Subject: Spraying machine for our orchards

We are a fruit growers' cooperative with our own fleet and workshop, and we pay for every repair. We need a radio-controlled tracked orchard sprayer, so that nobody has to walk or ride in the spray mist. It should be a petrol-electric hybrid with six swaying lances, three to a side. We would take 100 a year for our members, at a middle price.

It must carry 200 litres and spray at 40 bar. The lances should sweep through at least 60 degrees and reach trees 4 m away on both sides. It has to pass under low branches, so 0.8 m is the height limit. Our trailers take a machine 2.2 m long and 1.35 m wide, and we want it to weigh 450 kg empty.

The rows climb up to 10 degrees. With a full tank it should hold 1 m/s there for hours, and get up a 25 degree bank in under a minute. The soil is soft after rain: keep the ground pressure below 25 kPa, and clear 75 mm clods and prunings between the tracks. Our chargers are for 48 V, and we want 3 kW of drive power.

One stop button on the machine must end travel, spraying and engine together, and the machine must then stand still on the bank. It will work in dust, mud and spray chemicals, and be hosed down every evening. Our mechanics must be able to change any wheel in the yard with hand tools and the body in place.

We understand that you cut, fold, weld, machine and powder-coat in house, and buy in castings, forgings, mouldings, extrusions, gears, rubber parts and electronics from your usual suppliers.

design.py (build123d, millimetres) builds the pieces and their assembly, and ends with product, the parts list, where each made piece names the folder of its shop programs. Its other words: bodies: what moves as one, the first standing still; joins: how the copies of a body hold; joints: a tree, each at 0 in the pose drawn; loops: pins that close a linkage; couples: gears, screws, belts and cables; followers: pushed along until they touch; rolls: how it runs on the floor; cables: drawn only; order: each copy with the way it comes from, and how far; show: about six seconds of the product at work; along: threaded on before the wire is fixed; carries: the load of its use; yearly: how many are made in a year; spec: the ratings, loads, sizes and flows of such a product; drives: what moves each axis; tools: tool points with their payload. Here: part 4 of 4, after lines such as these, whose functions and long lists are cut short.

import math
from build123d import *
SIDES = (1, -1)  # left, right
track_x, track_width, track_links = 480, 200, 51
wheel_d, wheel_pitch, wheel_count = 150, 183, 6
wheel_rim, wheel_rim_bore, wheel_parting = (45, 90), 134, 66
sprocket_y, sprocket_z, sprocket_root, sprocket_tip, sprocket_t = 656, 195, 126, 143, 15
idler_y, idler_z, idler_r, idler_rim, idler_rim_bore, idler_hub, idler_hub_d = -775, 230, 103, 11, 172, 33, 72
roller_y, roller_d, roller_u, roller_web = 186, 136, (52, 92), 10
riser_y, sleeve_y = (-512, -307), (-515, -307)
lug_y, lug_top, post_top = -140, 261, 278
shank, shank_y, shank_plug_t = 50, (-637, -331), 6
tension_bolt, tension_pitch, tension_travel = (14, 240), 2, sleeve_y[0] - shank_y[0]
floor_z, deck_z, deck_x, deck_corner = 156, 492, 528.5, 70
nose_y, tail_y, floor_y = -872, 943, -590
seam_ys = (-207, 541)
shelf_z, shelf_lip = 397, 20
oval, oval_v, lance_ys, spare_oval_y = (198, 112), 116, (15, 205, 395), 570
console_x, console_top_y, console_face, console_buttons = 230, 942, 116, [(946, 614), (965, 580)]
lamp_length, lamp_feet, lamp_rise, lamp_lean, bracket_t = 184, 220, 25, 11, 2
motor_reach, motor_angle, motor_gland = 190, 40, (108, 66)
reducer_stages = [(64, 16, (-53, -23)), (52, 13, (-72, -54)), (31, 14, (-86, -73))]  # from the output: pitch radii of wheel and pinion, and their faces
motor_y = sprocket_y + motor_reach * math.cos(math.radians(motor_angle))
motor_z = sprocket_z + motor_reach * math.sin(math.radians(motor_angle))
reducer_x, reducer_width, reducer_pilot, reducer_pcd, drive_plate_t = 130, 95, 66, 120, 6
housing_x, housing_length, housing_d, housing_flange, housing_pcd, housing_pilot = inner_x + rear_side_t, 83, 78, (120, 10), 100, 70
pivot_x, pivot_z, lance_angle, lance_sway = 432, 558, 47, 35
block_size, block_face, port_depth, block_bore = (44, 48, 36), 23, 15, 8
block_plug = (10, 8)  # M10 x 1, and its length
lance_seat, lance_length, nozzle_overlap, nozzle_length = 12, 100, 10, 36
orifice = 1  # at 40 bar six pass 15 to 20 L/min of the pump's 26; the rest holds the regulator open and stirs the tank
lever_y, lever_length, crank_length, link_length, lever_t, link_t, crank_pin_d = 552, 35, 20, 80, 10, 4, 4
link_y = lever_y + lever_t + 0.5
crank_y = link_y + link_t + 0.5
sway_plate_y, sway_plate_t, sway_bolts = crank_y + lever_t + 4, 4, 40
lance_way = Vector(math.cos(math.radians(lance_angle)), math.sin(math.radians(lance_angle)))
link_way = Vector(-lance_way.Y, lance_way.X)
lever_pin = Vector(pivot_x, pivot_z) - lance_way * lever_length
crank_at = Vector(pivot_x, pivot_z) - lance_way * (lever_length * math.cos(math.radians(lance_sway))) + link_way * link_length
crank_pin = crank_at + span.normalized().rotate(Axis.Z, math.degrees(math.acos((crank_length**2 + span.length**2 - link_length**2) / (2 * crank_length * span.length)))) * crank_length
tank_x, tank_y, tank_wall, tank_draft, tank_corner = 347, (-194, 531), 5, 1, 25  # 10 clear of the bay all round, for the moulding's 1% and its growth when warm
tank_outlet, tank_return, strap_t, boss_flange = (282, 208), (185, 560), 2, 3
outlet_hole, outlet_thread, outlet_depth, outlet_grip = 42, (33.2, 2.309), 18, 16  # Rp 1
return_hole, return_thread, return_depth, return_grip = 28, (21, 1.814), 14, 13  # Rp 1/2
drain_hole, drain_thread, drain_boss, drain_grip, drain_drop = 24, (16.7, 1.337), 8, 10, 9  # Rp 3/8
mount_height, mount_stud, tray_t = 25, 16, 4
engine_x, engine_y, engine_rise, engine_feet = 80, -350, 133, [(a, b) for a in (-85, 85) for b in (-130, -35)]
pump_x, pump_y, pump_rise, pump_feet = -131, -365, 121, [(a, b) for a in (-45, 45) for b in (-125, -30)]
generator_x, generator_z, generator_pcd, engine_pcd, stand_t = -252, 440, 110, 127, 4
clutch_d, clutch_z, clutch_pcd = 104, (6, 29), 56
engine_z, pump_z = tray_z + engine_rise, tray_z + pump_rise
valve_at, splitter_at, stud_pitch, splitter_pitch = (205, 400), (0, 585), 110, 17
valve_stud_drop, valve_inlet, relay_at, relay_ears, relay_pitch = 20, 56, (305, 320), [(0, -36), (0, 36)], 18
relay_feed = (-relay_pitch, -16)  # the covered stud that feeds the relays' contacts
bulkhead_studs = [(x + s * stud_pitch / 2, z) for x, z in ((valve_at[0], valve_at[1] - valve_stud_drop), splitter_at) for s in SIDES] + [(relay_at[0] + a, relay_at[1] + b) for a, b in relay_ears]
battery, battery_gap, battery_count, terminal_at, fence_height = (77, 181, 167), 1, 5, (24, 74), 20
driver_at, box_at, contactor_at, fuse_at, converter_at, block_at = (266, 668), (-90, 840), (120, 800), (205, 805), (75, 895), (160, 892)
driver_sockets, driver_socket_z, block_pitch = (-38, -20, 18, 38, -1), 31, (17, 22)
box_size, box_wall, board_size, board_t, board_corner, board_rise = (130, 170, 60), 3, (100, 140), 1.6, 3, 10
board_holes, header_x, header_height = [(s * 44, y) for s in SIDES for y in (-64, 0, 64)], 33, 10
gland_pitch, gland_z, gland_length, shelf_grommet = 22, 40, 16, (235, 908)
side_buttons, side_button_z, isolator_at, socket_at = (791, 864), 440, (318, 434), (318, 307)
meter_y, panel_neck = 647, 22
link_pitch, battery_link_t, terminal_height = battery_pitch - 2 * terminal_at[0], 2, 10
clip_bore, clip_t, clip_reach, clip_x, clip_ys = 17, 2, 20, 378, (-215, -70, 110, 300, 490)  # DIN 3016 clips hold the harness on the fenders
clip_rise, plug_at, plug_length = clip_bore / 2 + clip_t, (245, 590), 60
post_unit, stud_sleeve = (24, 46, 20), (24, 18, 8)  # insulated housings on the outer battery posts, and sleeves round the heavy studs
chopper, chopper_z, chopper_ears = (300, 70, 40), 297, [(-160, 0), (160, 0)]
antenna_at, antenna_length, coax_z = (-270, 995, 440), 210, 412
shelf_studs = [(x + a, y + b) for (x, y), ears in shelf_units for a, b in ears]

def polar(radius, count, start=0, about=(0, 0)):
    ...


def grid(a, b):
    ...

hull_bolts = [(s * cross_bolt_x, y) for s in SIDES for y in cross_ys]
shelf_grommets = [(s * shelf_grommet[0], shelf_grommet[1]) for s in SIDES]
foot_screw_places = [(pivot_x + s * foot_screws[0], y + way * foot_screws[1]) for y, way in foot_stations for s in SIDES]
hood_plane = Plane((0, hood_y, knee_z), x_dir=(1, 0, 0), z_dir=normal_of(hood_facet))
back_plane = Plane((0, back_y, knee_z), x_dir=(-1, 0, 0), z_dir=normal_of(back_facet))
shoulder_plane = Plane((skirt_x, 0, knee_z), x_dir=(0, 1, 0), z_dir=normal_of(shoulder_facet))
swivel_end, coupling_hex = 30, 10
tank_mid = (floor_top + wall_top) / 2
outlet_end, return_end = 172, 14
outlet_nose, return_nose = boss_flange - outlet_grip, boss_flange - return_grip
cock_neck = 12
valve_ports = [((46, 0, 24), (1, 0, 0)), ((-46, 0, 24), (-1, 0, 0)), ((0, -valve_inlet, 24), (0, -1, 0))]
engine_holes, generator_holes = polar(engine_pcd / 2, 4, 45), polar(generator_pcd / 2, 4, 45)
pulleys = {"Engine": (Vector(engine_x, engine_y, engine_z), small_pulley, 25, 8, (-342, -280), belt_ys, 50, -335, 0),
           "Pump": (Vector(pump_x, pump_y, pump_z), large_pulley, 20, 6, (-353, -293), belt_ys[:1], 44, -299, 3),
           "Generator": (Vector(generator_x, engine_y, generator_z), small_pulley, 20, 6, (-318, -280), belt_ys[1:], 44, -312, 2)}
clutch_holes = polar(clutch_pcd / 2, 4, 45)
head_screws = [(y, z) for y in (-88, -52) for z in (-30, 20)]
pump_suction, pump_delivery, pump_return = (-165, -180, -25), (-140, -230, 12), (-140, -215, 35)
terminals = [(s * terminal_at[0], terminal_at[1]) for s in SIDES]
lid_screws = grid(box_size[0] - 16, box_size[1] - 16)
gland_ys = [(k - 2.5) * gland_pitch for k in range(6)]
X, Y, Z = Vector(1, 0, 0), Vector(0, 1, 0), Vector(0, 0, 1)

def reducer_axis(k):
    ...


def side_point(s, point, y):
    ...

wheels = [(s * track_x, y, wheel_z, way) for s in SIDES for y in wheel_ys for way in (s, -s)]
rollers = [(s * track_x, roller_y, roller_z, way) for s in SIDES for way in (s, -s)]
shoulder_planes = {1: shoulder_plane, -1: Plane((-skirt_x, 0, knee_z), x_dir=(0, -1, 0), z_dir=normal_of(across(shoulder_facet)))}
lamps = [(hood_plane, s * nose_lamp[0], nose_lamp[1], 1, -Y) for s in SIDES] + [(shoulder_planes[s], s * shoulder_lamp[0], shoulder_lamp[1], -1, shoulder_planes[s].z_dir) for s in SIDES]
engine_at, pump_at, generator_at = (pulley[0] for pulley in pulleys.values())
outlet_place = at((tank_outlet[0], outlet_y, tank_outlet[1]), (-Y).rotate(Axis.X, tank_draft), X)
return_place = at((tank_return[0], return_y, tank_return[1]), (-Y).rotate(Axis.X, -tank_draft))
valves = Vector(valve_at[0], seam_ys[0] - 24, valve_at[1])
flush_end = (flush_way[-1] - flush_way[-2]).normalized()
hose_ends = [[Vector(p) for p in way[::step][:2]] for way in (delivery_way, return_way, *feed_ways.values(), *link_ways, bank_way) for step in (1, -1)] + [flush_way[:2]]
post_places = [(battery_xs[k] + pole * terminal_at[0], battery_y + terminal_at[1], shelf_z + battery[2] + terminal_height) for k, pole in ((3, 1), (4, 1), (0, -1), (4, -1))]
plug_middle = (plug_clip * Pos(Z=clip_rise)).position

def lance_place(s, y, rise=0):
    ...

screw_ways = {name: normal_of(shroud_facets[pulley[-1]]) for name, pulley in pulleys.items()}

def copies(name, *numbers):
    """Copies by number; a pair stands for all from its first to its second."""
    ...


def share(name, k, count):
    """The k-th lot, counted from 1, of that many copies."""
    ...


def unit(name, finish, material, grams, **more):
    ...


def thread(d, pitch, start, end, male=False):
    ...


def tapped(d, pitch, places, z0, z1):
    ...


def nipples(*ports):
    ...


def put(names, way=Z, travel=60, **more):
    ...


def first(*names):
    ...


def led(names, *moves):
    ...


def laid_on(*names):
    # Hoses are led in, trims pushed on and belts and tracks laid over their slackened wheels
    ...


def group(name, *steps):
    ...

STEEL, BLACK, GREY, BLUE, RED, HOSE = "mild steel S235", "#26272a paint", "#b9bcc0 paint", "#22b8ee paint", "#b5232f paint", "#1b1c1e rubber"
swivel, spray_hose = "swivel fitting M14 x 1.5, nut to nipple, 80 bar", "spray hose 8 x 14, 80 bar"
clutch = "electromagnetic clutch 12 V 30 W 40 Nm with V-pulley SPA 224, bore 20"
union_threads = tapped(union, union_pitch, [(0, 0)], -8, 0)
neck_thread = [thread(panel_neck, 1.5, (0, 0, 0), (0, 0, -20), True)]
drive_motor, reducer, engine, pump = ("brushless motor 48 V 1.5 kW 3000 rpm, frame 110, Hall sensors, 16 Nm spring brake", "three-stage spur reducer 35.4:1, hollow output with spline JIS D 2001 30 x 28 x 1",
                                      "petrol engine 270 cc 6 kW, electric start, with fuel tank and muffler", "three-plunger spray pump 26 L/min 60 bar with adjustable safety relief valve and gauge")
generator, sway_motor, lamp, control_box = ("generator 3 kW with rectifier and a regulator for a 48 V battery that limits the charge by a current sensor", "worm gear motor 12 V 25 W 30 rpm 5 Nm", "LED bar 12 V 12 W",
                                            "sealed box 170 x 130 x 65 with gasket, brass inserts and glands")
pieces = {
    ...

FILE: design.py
    "Window trim": unit("clip-on edge trim for 1.5 sheet, 850 long", "#3b3f46 rubber", "rubber EPDM", 24),
    "Cheek trim": unit("clip-on edge trim for 1.5 sheet, 470 long", "black rubber", "rubber EPDM", 14, flexible=True),
    "Corner trim": unit("clip-on edge trim for 1.5 sheet, 24 long", "black rubber", "rubber EPDM", 1, flexible=True),
    "Skirt trim": unit("self-adhesive angle trim, 31 long", "black rubber", "rubber EPDM", 1),
    "Lamp": unit(lamp, BLACK, "aluminium", 330, threads=[thread(6, 1, (0, 0, s * lamp_length / 2), (0, 0, s * (lamp_length / 2 - 12))) for s in SIDES]),
    "Lamp reflector": unit(lamp, "#eef1f6 plastic", "PC", 30),
    "Nozzle": unit("cone nozzle 1.0 mm, M12 x 1", "stainless steel", "stainless steel 304", 35, threads=tapped(12, 1, [(0, 0)], 0, nozzle_overlap + 1)),
    "Lance washer": unit("nylon sealing washer 6 x 10.5 x 3", "white plastic", "PA6", 0.2),
    "Lance bush": unit("flanged polymer bush 20 x 22 x 4", "dark grey plastic", "acetal (POM)", 1),
    "Block plug": unit("drain plug M10 x 1 with seal and thumb grip", "blackened steel", "stainless steel 304", 18, threads=[thread(block_plug[0], 1, (0, 0, 0), (0, 0, -block_plug[1]), True)]),
    "Swivel": unit(swivel, "brass", "brass", 55, threads=union_threads),
    "Swivel stem": unit(swivel, "brass", "brass", 30, threads=nipples(((0, 0, swivel_end), Z))),
    "Suction hose": unit("spiral suction hose 19 x 26 with ear clips", HOSE, "rubber EPDM", 300),
    "Pickup hose": unit("limp suction hose 19 x 26 with a clip and a brass sinker, 0.55 m", HOSE, "rubber EPDM", 280),
    "Stirring hose": unit("hose 8 x 14 with a clip and a weighted brass head with four 4 mm side jets, 0.4 m", HOSE, "rubber EPDM", 130),
    "Drain hose": unit("hose 12 x 17 with ear clips, 0.65 m", HOSE, "rubber EPDM", 95),
    **{name: unit(spray_hose, HOSE, "rubber EPDM", grams) for name, grams in (("Delivery hose", 135), ("Left feed hose", 45), ("Right feed hose", 90), ("Right bank hose", 100), ("Flush hose", 95), ("Link hose", 9))},
    "Return hose": unit(spray_hose, "#8e1c24 rubber", "rubber EPDM", 110),
    "Hose end": unit("crimp union M14 x 1.5 for spray hose 8 x 14", "brass", "brass", 40, threads=union_threads),
    "Flush cock": unit("mini ball valve with hose tail 8, 60 bar", "brass", "brass", 45),
    "Pipe cap": unit("blanking nut M14 x 1.5", "brass", "brass", 15, threads=union_threads),
    "Hose coupling": unit("double nipple M14 x 1.5", "brass", "brass", 35, threads=nipples(*[(Z * s * coupling_hex / 2, Z * s) for s in SIDES])),
    "Link pin": unit("shoulder screw 8 x 5, M6", "stainless steel", "stainless steel 304", 9, threads=[thread(6, 1, (0, 0, 0), (0, 0, -9), True)]),
    "Sway motor": unit(sway_motor, BLACK, "aluminium", 900, threads=tapped(5, 0.8, grid(sway_bolts, sway_bolts), 0, 10)),
    "Sway shaft": unit(sway_motor, "steel", "steel", 60),
    "Filler ring": unit("weld-on tank lid ring 172", "white plastic", "HDPE", 390, threads=[thread(172, 6, (0, 0, 48), (0, 0, 20), True)]),
    "Filler cap": unit("tank lid 190 with gasket and breather valve", "#f03a3e plastic", "PP", 290, threads=[thread(172, 6, (0, 0, 20), (0, 0, 50))]),
    "Filler basket": unit("filler basket 150", "white plastic", "PP", 100),
    "Tank pad": unit("self-adhesive foam pad 200 x 80 x 14", "black rubber", "foam", 30),
    "Outlet boss": unit("flush spin-weld boss Rp 1", "black plastic", "HDPE", 14, threads=tapped(*outlet_thread, [(0, 0)], boss_flange, -outlet_depth)),
    "Outlet valve": unit("tank outlet R 1 with ball valve, line strainer and two hose tails 19", "black plastic", "PP", 440, threads=[thread(*outlet_thread, (0, 0, boss_flange), (0, 0, outlet_nose), True)]),
    "Return boss": unit("flush spin-weld boss Rp 1/2", "black plastic", "HDPE", 7, threads=tapped(*return_thread, [(0, 0)], boss_flange, -return_depth)),
    "Return tail": unit("tank inlet R 1/2, nipple M14 x 1.5 to hose tail 8", "brass", "brass", 85,
                        threads=[thread(*return_thread, (0, 0, boss_flange), (0, 0, return_nose), True), *nipples(((0, 0, return_end), Z))]),
    "Drain boss": unit("spin-weld boss Rp 3/8", "black plastic", "HDPE", 9, threads=tapped(*drain_thread, [(0, 0)], drain_boss, -tank_wall)),
    "Drain elbow": unit("elbow R 3/8 with hose tail 12", "black plastic", "PP", 12, threads=[thread(*drain_thread, (0, 0, 0), (0, 0, drain_grip), True)]),
    "Drain cock": unit("panel ball valve with hose tail 12", "black plastic", "PP", 45, threads=[thread(panel_neck, 1.5, (0, 0, 0), (0, 0, -cock_neck), True)]),
    "Relay block": unit("sealed block of three 12 V 30 A relays, one with a break contact, with a feed stud, a 10 A fuse and keyed sockets", "black plastic", "PA6", 140),
    "Lamp splitter": unit("five-way splitter 12 V 10 A with keyed sockets", "black plastic", "PA6", 60),
    "Section valves": unit("twin solenoid valve 12 V 2 x 12 W, 60 bar, with 5 bar pressure switch and nipples M14 x 1.5", "brass", "brass", 1500, threads=nipples(*valve_ports)),
    "Rubber mount": unit("rubber mount 40 x 25 with two M8 studs", "black rubber", "rubber NR", 70,
                         threads=[thread(8, 1.25, (0, 0, z), (0, 0, z + way * mount_stud), True) for z, way in ((0, -1), (mount_height, 1))]),
    "Engine": unit(engine, "#2e3033 paint", "aluminium", 22700,
                   threads=tapped(8, 1.25, engine_feet, -engine_rise, 15 - engine_rise) + [thread(8, 1.25, (a, 0, b), (a, -16, b)) for a, b in engine_holes]),
    "Fuel tank": unit(engine, "#a81428 paint", "steel", 1800),
    "Engine shaft": unit(engine, "steel", "steel", 500),
    "Pump": unit(pump, "#d02436 paint", "aluminium", 5200, threads=[*[thread(8, 1.25, (-125, *p), (-109, *p)) for p in head_screws], *tapped(8, 1.25, pump_feet, -pump_rise, 16 - pump_rise),
                                                                    *[thread(5, 0.8, (a, clutch_z[0], b), (a, clutch_z[0] - 11, b)) for a, b in clutch_holes]]),
    "Pump head": unit(pump, "brass", "brass", 3200, threads=nipples((pump_delivery, -Y), (pump_return, Z))),
    "Pump shaft": unit(pump, "steel", "steel", 320),
    "Clutch coil": unit("field coil of the " + clutch, "blackened steel", "steel", 700),
    "Generator": unit(generator, "aluminium", "aluminium", 6700, threads=tapped(8, 1.25, generator_holes, 0, -16)),
    "Generator shaft": unit(generator, "steel", "steel", 310),
    **{f"{name} pulley": unit("rotor of the " + clutch if name == "Pump" else f"V-pulley SPA {d} x {len(grooves)}, bore {bore}", "aluminium", "aluminium", grams,
                              threads=[thread(6, 1, (0, hub / 2, screw_y - origin.Y), (0, bore / 2, screw_y - origin.Y))])
       for (name, (origin, d, bore, _, _, grooves, hub, screw_y, _)), grams in zip(pulleys.items(), (520, 2000, 260))},
    "Pump belt": unit("cogged V-belt XPA 925", "black rubber", "rubber CR", 110),
    "Generator belt": unit("cogged V-belt XPA 957", "black rubber", "rubber CR", 112),
    "Battery": unit("sealed lead battery 12 V 20 Ah", "black plastic", "ABS", 5900, threads=tapped(5, 0.8, terminals, battery[2] + terminal_height, battery[2] + terminal_height - 9)),
    "Clamp pad": unit("self-adhesive rubber strip 25 x 4, 390 long", "black rubber", "rubber EPDM", 45),
    "Link cover": unit("insulating boot for a battery link", "black rubber", "rubber EPDM", 9),
    "Post fuse": unit("insulated battery terminal with 100 A slow fuse", "red plastic", "PA6", 60),
    "Battery sensor": unit("insulated battery terminal with 200 A current sensor", "black plastic", "PA6", 70),
    "Post terminal": unit("insulated battery terminal", "black plastic", "PA6", 40),
    "Brake chopper": unit("brake chopper for 48 V, in at 59 V, with a 2 ohm resistor for 1.7 kW at 40% duty", "aluminium", "aluminium", 1500),
    "Edge guard": unit("self-adhesive rubber angle 10 x 10, 200 long", "black rubber", "rubber EPDM", 6),
    "Coax grommet": unit("grommet 10 x 3", "black rubber", "rubber EPDM", 1),
    "Antenna": unit("flexible whip antenna 2.4 GHz on an M12 x 1 base, with coaxial lead", "black plastic", "TPU", 25, threads=[thread(12, 1, (0, 0, 0), (0, 0, -12), True)]),
    "Cable clip": unit("rubber-lined P-clip DIN 3016, 17 x 15", "zinc steel", "steel", 9),
    "Cover plug": unit("sealed in-line plug and socket, three poles, 15 A", "black plastic", "PA6", 16),
    "Motor driver": unit("brushless motor driver 48 V 80 A peak with brake output", BLACK, "aluminium", 900),
    "Contactor": unit("contactor 200 A, coil 12 V 8 W, with shrouded studs", "black plastic", "PA6", 400),
    "Fuse holder": unit("covered fuse holder with 100 A slow fuse", "black plastic", "PA6", 120),
    "Fuse block": unit("covered fuse block 150 A with bars for 48 V, 12 V and minus, and five fused ways", "black plastic", "PA6", 180),
    "Converter": unit("converter 48 V to 13.8 V 20 A", "aluminium", "aluminium", 300),
    "Control box": unit(control_box, "light grey plastic", "ABS", 260, threads=tapped(4, 0.7, lid_screws, box_size[2], box_size[2] - 12) + tapped(3, 0.5, board_holes, board_rise, board_rise - 8)),
    "Box lid": unit("lid of the " + control_box, "light grey plastic", "ABS", 110),
    "Receiver": unit("radio receiver 2.4 GHz 5 V with serial output and antenna socket", "black plastic", "ABS", 30),
    "Key switch": unit("key switch 22 mm 12 V 10 A", "chrome", "zinc", 60, threads=neck_thread),
    "Stop button": unit("emergency stop button 22 mm, normally closed, 10 A", "red plastic", "PA6", 50, threads=neck_thread),
    "Start button": unit("push button 22 mm green, 12 V", "#0c9a62 plastic", "PA6", 30, threads=neck_thread),
    "Engine stop button": unit("push button 22 mm red, 12 V", "#9c2a30 plastic", "PA6", 35, threads=neck_thread),
    "Isolator": unit("two-pole battery isolator switch 48 V 200 A", "red plastic", "PA6", 150, threads=neck_thread),
    "Charge socket": unit("charging socket 48 V 10 A with fuse and cap", "red plastic", "PA6", 40, threads=neck_thread),
    "Panel nut": unit("ring nut M22 x 1.5", "black plastic", "PA6", 2, threads=tapped(panel_neck, 1.5, [(0, 0)], 0, 4)),
    "Battery meter": unit("snap-in battery meter 48 V", "black plastic", "ABS", 30),
}

bodies, joints, couples, followers, loops, drive_list, joins, order = {"frame": []}, [], [], [], [], [], [], []


def hinge(name, point, axis=X, on="frame", **more):
    joints.append({"name": name, "type": "hinge", "on": on, "moves": name, "at": list(point), "axis": list(axis), **more})


def join(how, names, *others):
    joins.extend([a, b, how] for a in ([names] if isinstance(names, str) else names) for b in others)


def ring_pair(name, k):
    return [f"{name} bearing inner-{k}", f"{name} bearing outer-{k}"]


def hub_steps(wheel, k, way):
    """Bearings, spacer, circlip and seal go into a wheel on the bench."""
    join("press", [f"Wheel seal-{k}", *share("Wheel bearing outer", k, 2)], wheel)
    return [first(wheel), put(ring_pair("Wheel", 2 * k - 1), way), put(f"Wheel spacer-{k}", way), put(ring_pair("Wheel", 2 * k), way), put(f"Wheel circlip-{k}", way), put(f"Wheel seal-{k}", -way)]


# ---- Undercarriage: each beam is welded up, then the two are joined by the cross members
NAMES = {1: "left", -1: "right"}
cross_members = ["Front cross member-1", *copies("Cross member", 1, 2)]
for n, s in enumerate(SIDES, 1):
    beam, riser, lug, post, caps = f"Track beam-{n}", f"Riser-{n}", f"Tension lug-{n}", f"Roller post-{n}", share("Tube cap", n, 3)
    join("weld", [*share("Axle sleeve", n, wheel_count), *cross_members, riser, lug, post, caps[0], f"Beam nose-{n}", f"Guide rail-{n}"], beam)
    join("weld", [f"Rail shoe-{n}", f"Rail cap-{n}"], f"Guide rail-{n}")
    join("weld", f"Rail shoe-{n}", f"Beam nose-{n}")
    join("weld", [f"Sleeve-{n}", *caps[1:], cross_members[0]], riser)
    join("weld", [f"Tension nut-{2 * n - 1}", f"Post cap-{2 * n - 1}"], lug)
    join("weld", [f"Roller sleeve-{n}", f"Post cap-{2 * n}"], post)
    order.append(group(f"{NAMES[s]} beam", first(beam), put(share("Axle sleeve", n, wheel_count), X * s, 100), put(caps[0], Y), put(f"Beam nose-{n}", -Y), put(f"Guide rail-{n}", -Z), put(f"Rail shoe-{n}", -Z),
                       put(f"Rail cap-{n}", Y), put([riser, lug, post]), put(caps[1], -Y), put(caps[2], Y), put(f"Sleeve-{n}"), put(share("Post cap", n, 2)), put(f"Tension nut-{2 * n - 1}", -Y),
                       put(f"Roller sleeve-{n}", X * s, 100)))
join("press", copies("Hull dowel", 1, 2), cross_members[0])
order += [first("@left beam"), put(cross_members, -X), put("@right beam", -X, 150), put(copies("Hull dowel", 1, 2), Z, 20)]
for n, s in enumerate(SIDES, 1):
    order.append(put(f"Roller axle-{n}", X * s, 180))

for k, (x, y, z, way) in enumerate(wheels, 1):
    name, cap = f"wheel {k}", f"{'Hub' if k % 2 else 'Flat'} cap-{(k + 1) // 2}"
    bodies[name] = [f"{part}-{k}" for part in ("Road wheel", "Wheel circlip", "Wheel seal")] + [cap, *share("Wheel bearing outer", k, 2)]
    hinge(name, (x + way * wheel_parting, y, z))
    join("snap", cap, f"Road wheel-{k}")
    order.append(group(name, *hub_steps(f"Road wheel-{k}", k, X * way)))
for k, (x, y, z, way) in enumerate(rollers, 1):
    name, roller = f"roller {k}", f"Carrier roller-{k}"
    bodies[name] = [roller, *share("Roller bearing outer", k, 2)]
    hinge(name, (x + way * sum(roller_u) / 2, y, z))
    join("press", share("Roller bearing outer", k, 2), roller)
    order.append(group(name, first(roller), put(ring_pair("Roller", 2 * k - 1), X * -way), put(f"Roller spacer-{k}", X * way), put(ring_pair("Roller", 2 * k), X * way)))
for n, s in enumerate(SIDES, 1):
    outer, inner = ([k for k, place in enumerate(wheels, 1) if place[0] * s > 0 and place[3] == way] for way in (s, -s))
    order += [put(f"@wheel {k}", X * -s, 80) for k in inner] + [put(share("Wheel axle", n, wheel_count), X * -s, 230)] + [put(f"@wheel {k}", X * s, 80) for k in outer]
    order += [put(share("Wheel nut", n, wheel_count), X * s, 30), put(share("Hub cap", n, wheel_count), X * s, 30), put(share("Flat cap", n, wheel_count), X * -s, 30)]
for way in SIDES:
    those = [k for k, place in enumerate(rollers, 1) if place[3] == way]
    order += [put(f"@roller {k}", X * way) for k in those] + [put(copies("Roller washer", *those), X * way, 10), put(copies("Roller screw", *those), X * way, 30)]

# ---- Idlers and tensioners: the bolt turns in the nut that is welded to the lug, the track keeps the fork against it, and the second nut locks it
for n, s in enumerate(SIDES, 1):
    side, k, arms, bosses, head = NAMES[s], len(wheels) + n, share("Fork arm", n, 2), share("Fork boss", n, 2), f"Fork head-{n}"
    bodies[f"{side} fork"] = [*[f"{part}-{n}" for part in ("Fork shank", "Shank plug", "Fork head", "Idler pin")], *arms, *bosses, *share("Fork rib", n, 4), *share("Idler spacer", n, 2),
                              *share("Pin set screw", n, 2), *share("Wheel bearing inner", k, 2), f"Wheel spacer-{k}"]
    bodies[f"{side} idler"] = [f"Idler-{n}", f"Idler seal-{n}", f"Wheel circlip-{k}", f"Wheel seal-{k}", *share("Wheel bearing outer", k, 2)]
    bodies[f"{side} tension bolt"] = [f"Tension bolt-{n}", f"Tension nut-{2 * n}"]
    joints.append({"name": f"{side} tension bolt", "type": "screw", "on": "frame", "moves": f"{side} tension bolt", "at": [s * track_x, lug_y, idler_z], "axis": [0, 1, 0], "pitch": tension_pitch,
                   "range": [0, 360 * (lug_y - shank_y[1]) / tension_pitch], "comes_out": True})
    joints.append({"name": f"{side} fork", "type": "slide", "on": "frame", "moves": f"{side} fork", "at": [s * track_x, sum(sleeve_y) / 2, idler_z], "axis": [0, 1, 0], "range": [0, tension_travel]})
    followers.append({"joint": f"{side} fork", "between": [f"Shank plug-{n}", f"Tension bolt-{n}"], "toward": 1})
    hinge(f"{side} idler", (s * track_x, idler_y, idler_z), on=f"{side} fork")
    join("weld", [head, f"Shank plug-{n}"], f"Fork shank-{n}")
    join("weld", arms, head)
    for j in (2 * n - 1, 2 * n):
        join("weld", [f"Fork boss-{j}", *share("Fork rib", j, 2)], f"Fork arm-{j}")
    join("press", f"Idler seal-{n}", f"Idler-{n}")
    order += [group(f"{side} idler", *hub_steps(f"Idler-{n}", k, X * s), put(f"Idler seal-{n}", X * s), put(f"Idler spacer-{2 * n - 1}", X * s), put(f"Idler spacer-{2 * n}", X * -s)),
              group(f"{side} fork", first(f"Fork shank-{n}"), put(f"Shank plug-{n}", Y), put(head, -Y), put(arms, -Y), put(bosses[0], X * s), put(bosses[1], X * -s),
                    put(share("Fork rib", 2 * n - 1, 2), X * s), put(share("Fork rib", 2 * n, 2), X * -s), put(f"@{side} idler", -Y, 150), put(f"Idler pin-{n}", X * s, 180), put(share("Pin set screw", n, 2), -Z, 30)),
              put(f"@{side} fork", -Y, 260), group(f"{side} bolt", first(f"Tension bolt-{n}"), put(f"Tension nut-{2 * n}", -Y, 230)), put(f"@{side} bolt", Y, 215)]

# ---- Hull: MIG-welded from the floor up
front_sides, middle_sides, rear_sides = copies("Front side", 1, 2), copies("Middle side", 1, 2), ["Left rear side-1", "Right rear side-1"]
join("weld", [*front_sides, *middle_sides, "Nose-1", "Front bulkhead-1", "Rear bulkhead-1"], "Floor-1")
join("weld", front_sides, "Nose-1")
join("weld", [*front_sides, *middle_sides], "Front bulkhead-1")
join("weld", middle_sides, "Rear bulkhead-1")
join("weld", copies("Hull pad", (1, len(hull_bolts))), "Floor-1")
join("weld", rear_sides, "Rear bulkhead-1", "Tail-1", "Shelf-1")
join("weld", copies("Drive plate", 1, 2), "Rear bulkhead-1", "Shelf-1")
join("weld", ["Battery fence-1", "Rear bulkhead-1", "Tail-1", *copies("Clamp nut", 1, 2)], "Shelf-1")
wall_studs, plug_stud, tail_studs = (1, len(bulkhead_studs)), len(bulkhead_studs) + 1, (len(shelf_studs) + 1, len(shelf_studs) + 2)
join("weld", "Antenna arm-1", "Tail-1")
join("press", copies("Bulkhead stud", wall_studs), "Front bulkhead-1")
join("press", copies("Bulkhead stud", plug_stud), "Rear bulkhead-1")
join("press", copies("Shelf stud", tail_studs), "Tail-1")
join("press", copies("Shelf stud", (1, len(shelf_studs))), "Shelf-1")
hull_steps = [first("Floor-1"), put(copies("Hull pad", (1, len(hull_bolts))), Z, 20), put("Nose-1", -Y), group("front wall", first("Front bulkhead-1"), put(copies("Bulkhead stud", wall_studs), Y, 30)), put("@front wall"),
              group("rear wall", first("Rear bulkhead-1"), put(copies("Bulkhead stud", plug_stud), -Y, 30)), put("@rear wall"), put(copies("Drive plate", 1, 2), Y),
              group("shelf", first("Shelf-1"), put(copies("Shelf stud", (1, len(shelf_studs))), -Z, 30), put(copies("Clamp nut", 1, 2), -Z, 30), put("Battery fence-1")), put("@shelf", Y),
              group("tail", first("Tail-1"), put(copies("Shelf stud", tail_studs), Y, 30), put("Antenna arm-1", Y, 20)), put("@tail", Y)]
for n, s in enumerate(SIDES, 1):
    plates, fender = [front_sides[n - 1], middle_sides[n - 1], rear_sides[n - 1]], f"Fender-{n}"
    join("weld", [*plates, f"Fender rim-{n}", *share("Gusset", n, 2)], fender)
    join("weld", [plates[0], plates[2], f"Gusset-{2 * n - 1}", f"Drain pad-{n}"], plates[1])
    join("weld", [f"Drive plate-{n}", plates[2]], f"Axle tube-{n}")
    join("weld", [f"Gusset-{2 * n}", f"Sway plate-{n}"], plates[2])
    join("weld", f"Tie eye-{n}", plates[0])
    join("weld", share("Rim nut", n, 2), f"Fender rim-{n}")
    hull_steps += [put(f"Axle tube-{n}", X * s), *[put(plate, X * s) for plate in plates], put([f"Drain pad-{n}", f"Tie eye-{n}"], X * s), put(fender), put(share("Gusset", n, 2), -Z), put(f"Fender rim-{n}", -Z),
                   put(share("Rim nut", n, 2), X * -s, 20), put(f"Sway plate-{n}", Z, 80)]
for n, s in enumerate(SIDES, 1):
    hull_steps.append(put([f"Drain plug-{n}", f"Blanking plug-{n}", f"Oval plug-{n}"], X * s, 20))
hull_steps += [put(copies("Grommet", (1, len(shelf_grommets))), Z, 20), put("Coax grommet-1", Y, 20), led("Brake chopper-1", Y * -120, Z * -220), put(copies("Shelf nut", tail_studs), -Y, 20)]


def round_tube(names, out, start):
    """Four fasteners about the axle tube come up from below, each past the tube to its own place."""
    return [led(name, out * 25, Vector(0, *aside), Z * -300) for name, aside in zip(names, polar(30, 4, start))]


# ---- Track drives go into the hull before it is set on the undercarriage
for n, s in enumerate(SIDES, 1):
    side, out, housing, sprocket = NAMES[s], X * s, f"Bearing housing-{n}", f"Sprocket-{n}"
    bodies[f"{side} drive"] = [*[f"{part}-{n}" for part in ("Sprocket", "Sprocket hub", "Hub washer", "Hub screw", "Half shaft", "Drive spacer", "Reducer output")],
                               *share("Sprocket bolt", n, 4), *share("Sprocket nut", n, 4), *share("Drive bearing inner", n, 2)]
    bodies[f"{side} rotor"] = [f"Motor rotor-{n}", f"Reducer input-{n}"]
    hinge(f"{side} drive", (s * track_x, sprocket_y, sprocket_z))
    hinge(f"{side} rotor", (s * reducer_x, motor_y, motor_z))
    train = [(f"{side} {joint}", f"{part}-{n}") for joint, part in (("drive", "Reducer output"), ("slow layshaft", "Slow layshaft"), ("fast layshaft", "Fast layshaft"), ("rotor", "Reducer input"))]
    for k, (wheel, pinion, _) in enumerate(reducer_stages, 1):
        if k < len(reducer_stages):
            bodies[train[k][0]] = [train[k][1]]
            hinge(train[k][0], (s * (reducer_x - reducer_width / 2), *reducer_axis(k)))
        couples.append({"follows": train[k][0], "drive": train[k - 1][0], "ratio": -wheel / pinion, "between": [train[k][1], train[k - 1][1]], "unit": True})
    runners = [*[(f"wheel {k}", f"Road wheel-{k}") for k, p in enumerate(wheels, 1) if p[0] * s > 0],
               *[(f"roller {k}", f"Carrier roller-{k}") for k, p in enumerate(rollers, 1) if p[0] * s > 0], (f"{side} idler", f"Idler-{n}")]
    couples += [{"follows": joint, "drive": f"{side} drive", "between": [wheel, sprocket], "belt": f"Track-{n}"} for joint, wheel in runners]
    # 4.8 Nm at 3,000 rpm through 35.4:1 at 85% climb 13 degrees with a full tank for hours. The driver allows 2.3 times that for a minute: a skid turn takes 190 Nm, and 30 degrees 280.
    # The brake holds 560 Nm, which is more than the track can grip.
    drive_list.append({"joint": f"{side} drive", "by": [f"Drive motor-{n}", f"Motor rotor-{n}"], "rated": 144, "peak": 330, "speed": 508, "brake": True})
    join("press", [f"Drive seal-{n}", *share("Drive bearing outer", n, 2)], housing)
    join("press", share("Drive bearing inner", n, 2), f"Half shaft-{n}")  # a drift bears on both rings at once
    hull_steps += [led([f"Reducer-{n}", *[part for _, part in train]], out * -8, Y * -33.5, Z * -250), *round_tube(share("Reducer bolt", n, 4), out, motor_angle),
                   put([f"Drive motor-{n}", f"Motor rotor-{n}", f"Motor brake-{n}"], out, 300), put(share("Motor screw", n, 4), out, 260),
                   group(f"{side} shaft", first(f"Half shaft-{n}"), put(housing, out, 130), put(ring_pair("Drive", 2 * n - 1), out, 130), put(f"Drive spacer-{n}", out, 130),
                         put(ring_pair("Drive", 2 * n), out, 90), put(f"Drive circlip-{n}", out, 70), put(f"Drive seal-{n}", out)),
                   put(f"@{side} shaft", out, 340), put(share("Housing screw", n, 4), out, 40), *round_tube(share("Housing nut", n, 4), -out, 45),
                   group(f"{side} hub", first(f"Sprocket hub-{n}"), put(share("Sprocket bolt", n, 4), -out, 50)), put(f"@{side} hub", out), put(f"Hub washer-{n}", out), put(f"Hub screw-{n}", out, 30)]
# Floor and cross members are masked where they meet, so that the bolts clamp bare steel
order += [group("hull", *hull_steps), put("@hull", Z, 300), put(copies("Hull bolt", (1, len(hull_bolts))), -Z, 60)]
for n, s in enumerate(SIDES, 1):
    order += [put(f"Sprocket-{n}", X * s, 150), put(share("Sprocket nut", n, 4), X * s, 40), laid_on(f"Track-{n}")]

# ---- Sway motors, tank, valves and power pack
order += [group("cover plug", first("Cover plug-1"), put(f"Cable clip-{2 * len(clip_ys) + 1}", X, 50)), put("@cover plug", Y, 40), put(copies("Bulkhead nut", plug_stud), Y, 20)]
for n, s in enumerate(SIDES, 1):
    pin_way = side_point(s, (crank_pin - crank_at).normalized().rotate(Axis.Z, -90), 0)
    join("press", f"Crank pin-{n}", f"Sway crank-{n}")
    order += [put([f"Sway motor-{n}", f"Sway shaft-{n}"], Y, 60), put(share("Sway screw", n, 4), -Y, 15),
              group(f"{NAMES[s]} crank", first(f"Sway crank-{n}"), put(f"Sway link-{n}", -Y, 20), put(f"Link pin-{2 * n}", -Y, 20)),
              led(f"@{NAMES[s]} crank", Y * -(lever_t + 0.5), X * s * 150), put(f"Crank pin-{n}", pin_way, 30)]
join("weld", ["Outlet boss-1", "Return boss-1", "Drain boss-1", *copies("Filler ring", 1, 2)], "Tank-1")  # the bosses by spinning, the rings on a hot plate
join("weld", ["Generator stand-1", "Belt shroud-1"], "Power tray-1")
join("weld", "Belt shroud-1", "Generator stand-1")
join("press", copies("Clinch nut", 5, 6), "Belt shroud-1")
for k, wall in enumerate(["Front bulkhead-1", "Rear bulkhead-1", *middle_sides], 1):
    join("glue", f"Tank pad-{k}", wall)
    order.append(put(f"Tank pad-{k}", Z, 300))
for name in pulleys:
    k = list(pulleys).index(name) + 1
    bodies[name.lower()] = [f"{name} shaft-1", f"{name} pulley-1", f"Pulley set screw-{k}"]
    hinge(name.lower(), pulleys[name][0], Y)
    if name != "Engine":
        couples.append({"follows": name.lower(), "drive": "engine", "between": [f"{name} pulley-1", "Engine pulley-1"], "belt": f"{name} belt-1"})


def unions(*ends):
    return [put(f"Hose end-{k}", (hose_ends[k - 1][1] - hose_ends[k - 1][0]).normalized(), 12) for k in ends]


def laid_hose(name, *ends):
    join("crimp", copies("Hose end", *ends), name)
    return laid_on(name)


outlet_way, return_way_out = ((place * Pos(Z=1)).position - place.position for place in (outlet_place, return_place))

order += [group("tank", first("Tank-1"), put(copies("Filler ring", 1, 2)), put(["Outlet boss-1", "Return boss-1"], -Y), put("Drain boss-1", -Z)),
          put("@tank", Z, 520), put(copies("Tank strap", 1, 2)), put(copies("Strap screw", (1, 4)), Z, 20),
          led(copies("Strap nut", 1, 3), Z * -15, Y * -40, Z * 60), led(copies("Strap nut", 2, 4), Z * -15, Y * 40, Z * 60),
          led("Outlet valve-1", outlet_way * 90, Z * 500), put("Return tail-1", return_way_out, 60), laid_on("Pickup hose-1", "Stirring hose-1"),
          put("Drain elbow-1", -Z, 30), put("Drain cock-1", Y, 60), put("Panel nut-7", -Y, 40), laid_on("Drain hose-1"),
          group("valves", first("Section valves-1"), *unions(2, 5, 7)), put("@valves", -Y, 60), led(["Lamp splitter-1", "Relay block-1"], Y * -70, Z * 400), put(copies("Bulkhead nut", wall_studs), -Y, 80),
          group("power pack", first("Power tray-1"), put("Generator stand-1"), group("shroud", first("Belt shroud-1"), put(copies("Clinch nut", 5, 6), -Z, 20)), put("@shroud", Y, 100),
                put(copies("Rubber mount", (1, 4)), -Z), put(copies("Mount nut", (1, 3)), Z, 20), led("Mount nut-4", Z * 20, Y * 80),
                put(["Generator-1", "Generator shaft-1"], -Y, 100), put(copies("Generator bolt", (1, 4)), Y, 30),
                put(["Pump-1", "Pump head-1", "Pump shaft-1"], -Y, 300), put(copies("Head screw", (1, 4)), -X, 80), put(copies("Tray screw", (1, 4)), -Z, 30),
                put("Clutch coil-1", Y, 120), put(copies("Clutch screw", (1, 4)), Y, 80),
                put(["Engine-1", "Fuel tank-1", "Engine shaft-1"], -Y, 300), put(copies("Engine bolt", (1, 4)), -Z, 30), put(copies("Engine bolt", (5, 8)), Y, 30),
                put([f"{name} pulley-1" for name in pulleys], Y, 100), *[put(f"Pulley set screw-{k}", way, 220) for k, way in enumerate(screw_ways.values(), 1)]),
          put("@power pack", Z, 500), put(copies("Mount nut", (5, 8)), -Z, 20), laid_on("Pump belt-1", "Generator belt-1"),
          laid_on("Suction hose-1"), *unions(1, 3, 4), laid_hose("Delivery hose-1", 1, 2), laid_hose("Return hose-1", 3, 4), put("Belt guard-1", Z, 480), put(copies("Guard screw", 1, 2), Z, 20)]
for hose, ends in (("Suction hose-1", ["Pump head-1", "Outlet valve-1"]), ("Pickup hose-1", "Outlet valve-1"), ("Stirring hose-1", "Return tail-1"), ("Drain hose-1", ["Drain elbow-1", "Drain cock-1"])):
    join("crimp", ends, hose)  # by ear clips

# ---- Electrics
join("snap", "Battery meter-1", "Left rear side-1")
join("glue", "Clamp pad-1", "Battery clamp-1")
join("rests", copies("Battery", (1, battery_count)), "Shelf-1")  # they stand in their fence, and two bolts draw the padded channel down on them
join("glue", "Receiver-1", "Box lid-1")  # on double-sided foam tape
join("clamp", "Cover plug-1", f"Cable clip-{2 * len(clip_ys) + 1}")
for k in range(1, 4):
    join("clamp", f"Link cover-{k}", f"Battery link-{k}")
for n in (1, 2):
    join("glue", share("Edge guard", n, 2), f"Fender-{n}")
order += [led(copies("Battery", (1, battery_count)), Z * (fence_height + 5), Y * 30, Z * 300), group("clamp", first("Battery clamp-1"), put("Clamp pad-1", -Z, 20)), put("@clamp"),
          put(copies("Clamp bolt", 1, 2), Z, 200),
          put(["Start button-1", "Engine stop button-1", "Battery meter-1"], X, 40), put(copies("Panel nut", 3, 4), -X, 40), put(["Isolator-1", "Charge socket-1"], Y, 50), led("Panel nut-5", Y * -40, Z * 100),
          led("Panel nut-6", Y * -50, X * 100),
          group("control box", first("Control box-1"), put("Control board-1", Z, 80), put(copies("Board screw", (1, len(board_holes))), Z, 60), put("Box lid-1"), put(copies("Lid screw", (1, 4)), Z, 20), put("Receiver-1")),
          led(copies("Motor driver", 1, 2), Z * 20, Y * 70, Z * 250), put("@control box", Z, 250), put(["Contactor-1", "Fuse holder-1", "Converter-1", "Fuse block-1"], Z, 250),
          put(copies("Shelf nut", (1, len(shelf_studs))), Z, 20),
          *[put(copies(name, (1, 2 * len(clip_ys))), Z, 20) for name in ("Cable clip", "Clip screw")], *[led(share("Clip nut", n, len(clip_ys)), Z * -40, X * s * 200) for n, s in enumerate(SIDES, 1)],
          put(copies("Edge guard", (1, 4)), Z, 20), put("Antenna-1"), put("Antenna nut-1", -Z, 20), put([*copies("Post fuse", 1, 2), "Battery sensor-1", "Post terminal-1"], Z, 30),
          put(copies("Battery link", (1, 3)), Z, 20), put(copies("Terminal screw", (1, 10)), Z, 40), put(copies("Link cover", (1, 3)), Z, 30)]

# ---- Lance banks: each block turns on its own trunnions, short hoses join the three, and a crank and link rock them by the tie bar
for n, s in enumerate(SIDES, 1):
    side, bar, behind_blocks = NAMES[s], f"{NAMES[s].title()} tie bar-1", side_point(s, link_way, 0)
    far_end = ["Swivel-3", "Swivel stem-3"] if s > 0 else ["Pipe cap-1"]
    bodies[f"{side} lances"] = [bar, f"Swivel-{n}", far_end[0], f"Sway lever-{n}", f"Link pin-{2 * n - 1}", *share("Link hose", n, 2), *share("Hose end", n + 2, 4),
                                *[name for part in ("Trunnion", "Tie screw", "Lance washer") for name in share(part, n, 6)],
                                *[name for part in ("Lance block", "Block plug", "Lance", "Lance nut", "Nozzle") for name in share(part, n, 3)]]
    bodies[f"{side} sway"] = [f"Sway shaft-{n}", f"Sway crank-{n}", f"Crank pin-{n}", f"Link pin-{2 * n}"]
    bodies[f"{side} link"] = [f"Sway link-{n}"]
    hinge(f"{side} sway", side_point(s, crank_at, crank_y), Y)
    hinge(f"{side} link", side_point(s, crank_pin, link_y + link_t / 2), Y, on=f"{side} sway")
    hinge(f"{side} lances", (s * pivot_x, lance_ys[1], pivot_z), Y)
    loops.append({"between": [f"{side} link", f"{side} lances"], "at": list(side_point(s, lever_pin, link_y + link_t / 2)), "axis": [0, 1, 0]})
    drive_list.append({"joint": f"{side} sway", "by": [f"Sway motor-{n}", f"Sway shaft-{n}"], "rated": 5, "peak": 10, "speed": 180})
    join("weld", f"Sway lever-{n}", bar)
    stations = range(3 * n - 2, 3 * n + 1)
    for k in stations:
        steps = [first(f"Lance block-{k}"), put(f"Block plug-{k}", -behind_blocks, 20)]
        for j, end in ((2 * k - 1, -Y), (2 * k, Y)):
            join("press", f"Lance bush-{j}", f"Lance foot-{j}")
            steps += [group(f"foot {j}", first(f"Lance foot-{j}"), put(f"Lance bush-{j}", -end, 10)), put(f"@foot {j}", end, 20), put(f"Trunnion-{j}", end, 30)]
        order.append(group(f"station {k}", *steps))
    links = (2 * n - 1, 2 * n)
    for k in links:
        ends = copies("Hose end", 7 + 2 * k, 8 + 2 * k)
        join("crimp", ends, f"Link hose-{k}")
        order.append(group(f"link hose {k}", first(f"Link hose-{k}"), put(ends[0], -Y, 30), put(ends[1], Y, 30)))
    order += [group(f"{side} bar", first(bar), put(f"Sway lever-{n}", Y, 20)),
              group(f"{side} bank", first(f"@station {stations[0]}"), *[put(name, Y, 20) for k, j in zip(links, stations[1:]) for name in (f"@link hose {k}", f"@station {j}")],
                    put([f"Swivel-{n}", f"Swivel stem-{n}"], Y * -s, 30), put(far_end, Y * s, 20), put(f"@{side} bar", behind_blocks), put(share("Tie screw", n, 6), behind_blocks, 20)),
              put(f"@{side} bank", Z, 120), put(share("Foot screw", n, len(foot_screw_places)), Z, 20), led(share("Foot nut", n, len(foot_screw_places)), Z * -40, X * s * 200),
              put(f"Link pin-{2 * n - 1}", Y, 40)]
order += [*unions(6, 18, 19), laid_hose("Left feed hose-1", 5, 6), laid_hose("Right feed hose-1", 7, 8), put("Hose end-8", Y, 30), put("Hose coupling-1", Y, 15), *unions(17),
          laid_hose("Right bank hose-1", 17, 18)]

# ---- Cover: the panels are riveted to the roof's laps, and their corners are TIG-welded. It lifts off after eight screws, with the lances out and its plugs pulled through the windows
shoulders, console_ends = ["Left shoulder-1", "Right shoulder-1"], ["Left console end-1", "Right console end-1"]
join("weld", shoulders, "Hood-1", "Back panel-1")
join("weld", console_ends, "Console-1", "Back panel-1")
join("weld", "Console-1", "Back panel-1")
join("press", copies("Clinch nut", (1, 4)), "Hood-1")
cover_steps = [first("Roof-1"), put("Hood-1", hood_plane.z_dir), put(copies("Rivet", (1, 4)), hood_plane.z_dir, 15), put(copies("Clinch nut", (1, 4)), Y, 15),
               put("Back panel-1", back_plane.z_dir), put(copies("Rivet", (5, 8)), back_plane.z_dir, 15)]
for n, s in enumerate(SIDES, 1):
    join("glue", f"Skirt trim-{n}", shoulders[n - 1])
    join("clamp", f"Cheek trim-{n}", shoulders[n - 1])
    join("clamp", f"Corner trim-{n}", "Hood-1")
    cover_steps += [put(shoulders[n - 1], shoulder_planes[s].z_dir), put(copies("Rivet", (4 + 5 * n, 8 + 5 * n)), shoulder_planes[s].z_dir, 15)]
cover_steps += [put("Console-1", back_plane.z_dir), put(console_ends[0], X), put(console_ends[1], -X), put(["Key switch-1", "Stop button-1"], X, 50), put(copies("Panel nut", 1, 2), -X, 45),
                laid_on(*copies("Oval trim", (1, 8)), *copies("Window trim", 1, 2), *copies("Cheek trim", 1, 2)), put(copies("Skirt trim", 1, 2), -Y, 15),
                put(copies("Corner trim", 1, 2), -hood_plane.y_dir, 15)]
for k, (plane, _, _, lean, _) in enumerate(lamps, 1):
    steps = [first(f"Lamp-{k}", f"Lamp reflector-{k}")]
    for j, w in zip((2 * k - 1, 2 * k), SIDES):
        steps += [put(f"{'Right' if w == lean else 'Left'} lamp bracket-{k}", plane.x_dir * w, 20), put(f"Lamp screw-{j}", plane.x_dir * w, 20)]
    cover_steps += [group(f"lamp {k}", *steps), put(f"@lamp {k}", plane.z_dir), put(share("Bracket screw", k, 2), plane.z_dir, 20), put(share("Bracket nut", k, 2), -plane.z_dir, 20)]
for k, wall in enumerate(["Front bulkhead-1", "Rear bulkhead-1"], 1):
    join("glue", share("Cover buffer", k, 2), wall)
order += [group("cover", *cover_steps), put(copies("Cover buffer", (1, 4)), Z, 20), put("@cover", Z, 300), put(copies("Washer M6", (1, 4)), -Y, 10), put(copies("Nose screw", (1, 4)), -Y, 20)]
for n, s in enumerate(SIDES, 1):
    way = side_point(s, lance_way, 0)
    order += [put(share("Washer M8", n, 2), X * s, 10), put(share("Skirt screw", n, 2), X * s, 20)]
    for k in range(3 * n - 2, 3 * n + 1):
        order += [group(f"lance {k}", first(f"Lance-{k}"), put(f"Lance nut-{k}", -way, 25), put(f"Lance washer-{2 * k}", way, 20), put(f"Nozzle-{k}", way, 20)),
                  put(f"Lance washer-{2 * k - 1}", way, 30), put(f"@lance {k}", way, 30)]
join("crimp", "Flush cock-1", "Flush hose-1")
order += [laid_hose("Flush hose-1", 19), led("Flush cock-1", flush_end * 19, shoulder_plane.y_dir * 20, shoulder_plane.z_dir * 80), put(copies("Filler basket", 1, 2), Z, 150), put(copies("Filler cap", 1, 2))]


# ================================================================ Harness
def run(d, finish, *corners):
    """A cable along straight runs, whose corners are bent to a little over three diameters."""
    points = [Vector(c) for c in corners]
    ways = [(b - a).normalized() for a, b in zip(points, points[1:])]
    through = [(points[0], ways[0])]
    for corner, before, after in zip(points[1:], ways, ways[1:]):
        back = 3.2 * d * math.tan(math.radians(before.get_angle(after) / 2))
        through += [(corner - before * back, before), (corner + after * back, after)]
    through.append((points[-1], ways[-1]))
    through = [(p, way) for k, (p, way) in enumerate(through) if k == 0 or (p - through[k - 1][0]).length > 0.5]
    return {"d": d, "finish": finish, "through": [["frame", list(p), list(way)] for p, way in through]}


def raised(point, z):
    return point[0], point[1], z


def behind(post, shift, y):
    """From the rear face of a post's housing, straight back to y: 48 V plus, 12 V plus, 48 V minus, 12 V minus."""
    x, middle, top = post_places[post]
    return [(x + shift, middle + post_unit[1], top + 6), (x + shift, y, top + 6)]


def above(post, z, back=30):
    x, middle, top = post_places[post]
    return [(x, middle + back, top + post_unit[2]), (x, middle + back, z)]


def to_isolator(i, j, z):
    """Down from height z and back into one of the isolator's four terminals."""
    x, y, low = isolator_at[0] + 5 * i, 874 + 6 * j, isolator_at[1] + 5 * j
    return [(x, y, z), (x, y, low), (x, tail_y - 35, low)]


def to_relays(k, z, y):
    x = relay_at[0] + k * relay_pitch
    return [(x, y, z), (x, y, relay_at[1]), (x, seam_ys[0] - 35, relay_at[1])]


def to_generator(lane, y):
    return [*along_deck(-1, lane, y), (generator_x, y, 548), (generator_x, y, generator_z + 65)]


def to_driver(s, socket, z, y=792):
    """Down from height z and forward into a driver's socket: plus, minus, motor, signals, chopper."""
    x, low = s * (driver_at[0] + driver_sockets[socket]), shelf_z + driver_socket_z
    return [(x, y, z), (x, y, low), (x, driver_at[1] + 88, low)]


def from_block(i, j, z):
    place = (block_at[0] + i * block_pitch[0], block_at[1] + j * block_pitch[1])
    return [raised(place, shelf_z + 30), raised(place, z)]


def from_board(s, k, z):
    """From a header on the board, out through its gland, and up to height z."""
    plug, bend = ((box_at[0] + s * x, box_at[1] + gland_ys[k]) for x in (header_x, box_size[0] / 2 + gland_length + 20))
    level = shelf_z + gland_z
    return [raised(plug, shelf_z + board_rise + header_height), raised(plug, level), raised(bend, level), raised(bend, z)]


def along_deck(s, lane, front):
    """From beside the batteries out onto a fender, and forward through the clips, where each lane has its place in the bundle."""
    out, up = [(-2.6, 4.6), (2.6, 4.6), (-4.05, -2), (4.05, -2)][lane]
    x, y, z = s * (clip_x + out), 605 + 15 * lane, deck_z + clip_rise + up
    return [(s * (228 + 15 * lane), y, 515), (x, y, z), (x, front, z)]


def lamp_lead(k):
    plane, a, v, lean, shine = lamps[k]
    centre = plane.from_local_coords((a, v + lean * lamp_lean, lamp_rise))
    s, nose = math.copysign(1, centre.X), plane is hood_plane
    x, z = s * splitter_pitch * (1 if nose else 2), splitter_at[1]
    if nose:
        start = [centre + (0, 20, 0), centre + (0, 70, 0), (s * 320, -620, 615), (s * 320, -262, 630), (x, -262, 630)]
    else:
        start = [centre + (s * 14, 58, -13), centre + (s * 14, 58, -50), centre + (s * 8, -8, -50), (s * 365, -290, 606), (s * 320, -250, 612), (x, -250, 612)]
    return run(4, LEAD, *start, raised(start[-1], z), (x, seam_ys[0] - 24, z))


LIVE, LEAD = "red rubber", "black rubber"
fuse_in, fuse_out = ((fuse_at[0], fuse_at[1] + s * 27, shelf_z + 42) for s in (-1, 1))
contactor_in, contactor_out = ([(contactor_at[0] + k * 4.5, contactor_at[1] + s * 13, shelf_z + 70) for k in SIDES] for s in SIDES)
motor_lead_at = polar(motor_gland[1], 1, -5, (motor_y, motor_z))[0]
feed_x, feed_z = (a + b for a, b in zip(relay_at, relay_feed))
button_x, stop_end, key_end = housing_x - 30, (console_x - 35, *console_buttons[1]), (console_x - 30, *console_buttons[0])

# Rails. 48 V: four 20 Ah batteries joined by copper links; 60 A rated and 150 A peak pass the 100 A slow fuse, one pole of the isolator and the contactor to the two drivers (16 mm2).
#   The 3 kW generator feeds the batteries' own posts (62 A, 2 x 16 mm2, fused at the post). Its regulator reads the sensor on the minus post, and holds their charge to 6 A whatever the drives take.
#   What the drives give back downhill goes into the chopper, which is wired to the right driver, once the rail reaches 59 V. The socket charges through the fuse block.
# 12 V: the fifth battery, fused at its post and kept up by the 20 A converter; behind the isolator's other pole, 11.4 A go through the fuse block to the control board, 90 A to the starter.
#   From the starter's stud a short 6 mm2 lead and the relay block's 10 A fuse feed the relays' contacts: the clutch (2.5 A) and the starter's solenoid (4 A) don't load the board.
# 5 V: the board's switching regulator, 0.2 A for the controller and the receiver, whose antenna stands outside on the tail.
# Each drive motor, with its Hall sensors and brake: its own driver, by one 12 mm cable; the board gives each driver speed, direction and enable.
# Key switch and stop button, in series behind the cover's plug: they feed the contactor's coil, the valves, the sway motors and the relays' coils (7.3 A). Without them, or with the isolator off,
#   the brakes close, the pump's clutch opens, and the run relay's break contact earths the magneto, which stops the engine.
# Sway motors (2.1 A each), valves (1 A each), lamps (4 A), contactor coil, and the relays for run, crank and clutch (0.15 A each): one transistor each on the board.
# Oil switch, pressure switch, side buttons and receiver: its inputs. The clutch is in only for spraying or, at a standstill, for stirring, and drops out after five seconds without pressure, so the pump never runs dry.
cables = [
    run(8, LIVE, *above(0, 621), raised(fuse_in, 621), fuse_in),
    run(8, LIVE, fuse_out, raised(fuse_out, 490), *to_isolator(-1, -1, 490)),
    run(8, LIVE, *to_isolator(-1, 1, 520)[::-1], raised(contactor_in[1], 520), contactor_in[1]),
    run(8, LIVE, contactor_out[0], raised(contactor_out[0], 502), *to_driver(1, 0, 502)),
    run(8, LIVE, contactor_out[1], raised(contactor_out[1], 502), (35, 768, 495), (-190, 768, 495), *to_driver(-1, 0, 495)),
    run(8, LEAD, *behind(2, -5, 792), *to_driver(-1, 1, 580)),
    run(8, LEAD, *behind(2, 5, 792), (-120, 780, 542), (block_at[0], 760, 542), *from_block(0, -1, 542)[::-1]),
    run(8, LEAD, *from_block(1, -1, 482), (246, 862, 482), *to_driver(1, 1, 482)),
    run(7, LIVE, *from_block(-1, -1, 498), raised(contactor_in[0], 498), contactor_in[0]),
    run(8, LIVE, *behind(1, 0, 810), *to_isolator(1, -1, 580)),
    run(8, LIVE, *to_isolator(1, 1, 552)[::-1], *from_block(0, 0, 552)[::-1]),
    run(5, LEAD, *behind(3, 0, 860), *from_block(0, 1, 580)[::-1]),
    run(7, LEAD, *from_block(-1, 1, 458), (converter_at[0] + 20, converter_at[1] + block_pitch[1], 458), (converter_at[0] + 20, converter_at[1] + block_pitch[1], shelf_z + 36)),
    run(5, LEAD, *from_block(1, 1, 460), (229, 914, 460), (229, 914, 352), (270, 928, 352), (socket_at[0], 896, 352), (socket_at[0], 896, socket_at[1]), (socket_at[0], tail_y - 25, socket_at[1])),
    run(4, LEAD, *from_block(1, 0, 535), (326, 830, 535), (326, meter_y, 500), (326, meter_y, side_button_z), (housing_x - 22, meter_y, side_button_z)),
    run(8, LIVE, *behind(0, 0, 784), (-120, 765, 605), (-273, 770, 605), (-273, 720, 515), *to_generator(3, -430)),
    run(8, LEAD, *above(2, 621), (-258, 700, 621), (-258, 700, 515), *to_generator(2, -415)),
    run(4, LEAD, *above(2, 610, 15), (-215, 680, 610), (-215, 680, 515), *to_generator(1, -400)),
    run(7, LEAD, *to_driver(-1, 4, 487)[::-1], (-229, 913, 487), (-229, 913, chopper_z + 20), (-chopper[0] / 2, 920, chopper_z + 20)),
    run(3, LEAD, raised(antenna_at, antenna_at[2] - 12), raised(antenna_at, coax_z), (antenna_at[0], 928, coax_z), (antenna_at[0], 928, 472), (box_at[0] + 10, 928, 472), (box_at[0] + 10, box_at[1] + 24, 472)),
    *[run(12, LEAD, to_driver(s, 2, 0)[2], (s * 284, 815, 428), (s * 270, 850, 440), (s * 238, 906, 440), (s * 238, 906, motor_lead_at[1]), (s * 238, *motor_lead_at)) for s in SIDES],
    run(8, LEAD, *above(3, 621, 15), (258, 700, 612), (258, 700, 515), *along_deck(1, 2, -292), (186, -292, 497), (186, -292, 330), (147, -310, 280), (147, engine_y, 280)),
    run(8, LIVE, (block_at[0] + 19, block_at[1] - 32, 417), (block_at[0] + 19, 743, 417), (block_at[0] + 19, 743, 515), (273, 735, 515), *along_deck(1, 3, -306), (200, -306, 497), (200, -306, 300),
        engine_at + (105, 15, -75), engine_at + (105, -40, -75)),
    run(5, LIVE, engine_at + (112, -40, -75), engine_at + (112, -8, -75), (222, -318, 296), (feed_x, -270, feed_z), (feed_x, seam_ys[0] - 35, feed_z)),
    run(5, LEAD, *from_board(1, 5, 477), *from_block(-1, 0, 477)[::-1]),
    run(5, LEAD, *from_board(1, 4, 510), (-30, 884, 510), (-210, 884, 510), (-266, 825, 532), (-228, 700, 532), *along_deck(-1, 0, -250), (0, -250, 497), (0, -250, splitter_at[1]), (0, seam_ys[0] - 24, splitter_at[1])),
    run(5, LEAD, *from_board(1, 3, 641), (160, 610, 636), (160, plug_middle.Y, plug_middle.Z), plug_middle - X * (plug_length / 2)),
    run(5, LEAD, plug_middle + X * (plug_length / 2), plug_middle + X * (plug_length / 2 + 20), (300, 580, 643), (300, 770, 640), (170, 850, 625), (150, 905, 582), (150, *stop_end[1:]), stop_end),
    run(4, LEAD, Vector(stop_end) + (0, -3, 6), Vector(stop_end) + (-16, -3, 6), Vector(key_end) - (21, 0, 0), key_end),
    run(5, LEAD, *from_board(1, 2, 554), (228, 735, 554), (228, 690, 515), *along_deck(1, 0, -255), (valves.X + 21, -240, 497), valves + (21, -9, 66)),
    run(4, LEAD, valves + (21, -17, 45), valves + (21, -58, 45), valves + (0, -58, 12 - valve_inlet), valves + (0, -38, 12 - valve_inlet)),
    run(5, LEAD, *from_board(1, 1, 628), (120, 660, 634), (190, sway_plate_y + 25, 622), side_point(1, crank_at, sway_plate_y + 25) + (-120, 0, 22)),
    run(5, LEAD, *from_board(1, 0, 636), (-150, 640, 636), (-255, sway_plate_y + 25, 636), (-255, sway_plate_y + 25, crank_at.Y - 1)),
    run(4, LEAD, *from_board(-1, 0, 474), (11, 796, 474), (55, 812, 474), (55, 812, 420), (contactor_at[0] - 27, contactor_at[1] + 5, 420)),
    run(5, LEAD, *from_board(-1, 1, 474), *to_driver(-1, 3, 474, 807)),
    run(5, LEAD, *from_board(-1, 2, 532), (11, 818, 532), (100, 826, 531), *to_driver(1, 3, 529, 780)),
    run(5, LEAD, *from_board(-1, 3, 490), (11, 840, 490), (100, 846, 509), (290, 830, 509), (314, side_buttons[0], 495), (314, side_buttons[0], side_button_z), (button_x, side_buttons[0], side_button_z)),
    run(3, LEAD, *[(button_x - x, y, side_button_z - 5) for x, y in ((0, side_buttons[0] + 6), (11, side_buttons[0] + 6), (11, side_buttons[1] - 6), (0, side_buttons[1] - 6))]),
    run(5, LEAD, *from_board(-1, 4, 564), (11, 818, 564), (243, 752, 564), (243, 752, 532), (243, 660, 532), *along_deck(1, 1, -274), *to_relays(1, 508, -274)),
    run(5, LEAD, *to_relays(0, 375, -262)[::-1], (250, -325, 375), (147, -325, 375), (147, engine_y, 375)),
    run(4, LEAD, *to_relays(-1, 462, -258)[::-1], (270, -280, 462), (160, -280, 462), (160, -356, 462), (pump_x, -356, 462), (pump_x, -356, pump_z + clutch_d / 2)),
    run(4, LEAD, *from_board(-1, 5, 473), (box_at[0], 895, 473), (box_at[0], box_at[1] + 24, 473)),
    *[lamp_lead(k) for k in range(len(lamps))],
]

product = {
    "name": "Tracked orchard sprayer robot",
    "yearly": 100,
    "pieces": pieces,
    "bodies": bodies,
    "joins": joins,
    "joints": joints,
    "couples": couples,
    "followers": followers,
    "loops": loops,
    "drives": drive_list,
    "cables": cables,
    "tools": [{"on": "Tank-1", "at": [0, sum(tank_y) / 2, tank_mid], "payload_kg": 200}],
    "carries": [{"on": ["Tank-1"], "newtons": 2000}],
    "rolls": {"along": [0, -1, 0], "wheels": [[f"wheel {k}", f"Road wheel-{k}"] for k in (1, 11, 13, 23)], "driven_by": "wheel 1"},
    "order": order,
    "show": [{"move": {"left drive": 540, "right drive": 540, "left sway": 360, "right sway": -360, "engine": 1800}, "seconds": 3, "steady": True},
             {"move": {"left drive": 0, "right drive": 0, "left sway": 720, "right sway": -720, "engine": 3600}, "seconds": 3, "steady": True}],
    "spec": {"grams": 450000, "volts": 48, "watts": 3000,
             "loads": [{"joint": f"{side} drive", "newton_metres": 330} for side in NAMES.values()] + [{"in": part, "bar": 52} for part in ("Trunnion-1", "Lance block-1", "Lance-1")],
             "flows": [{"of": "water", "bar": 40, "bore": orifice, "in": list(valves + (s * 50, 0, 0)),
                        "out": list(lance_place(s, y, block_face - lance_seat + lance_length - nozzle_overlap + nozzle_length - 8).position)} for s, y in ((1, lance_ys[-1]), (-1, lance_ys[0]))]},
}
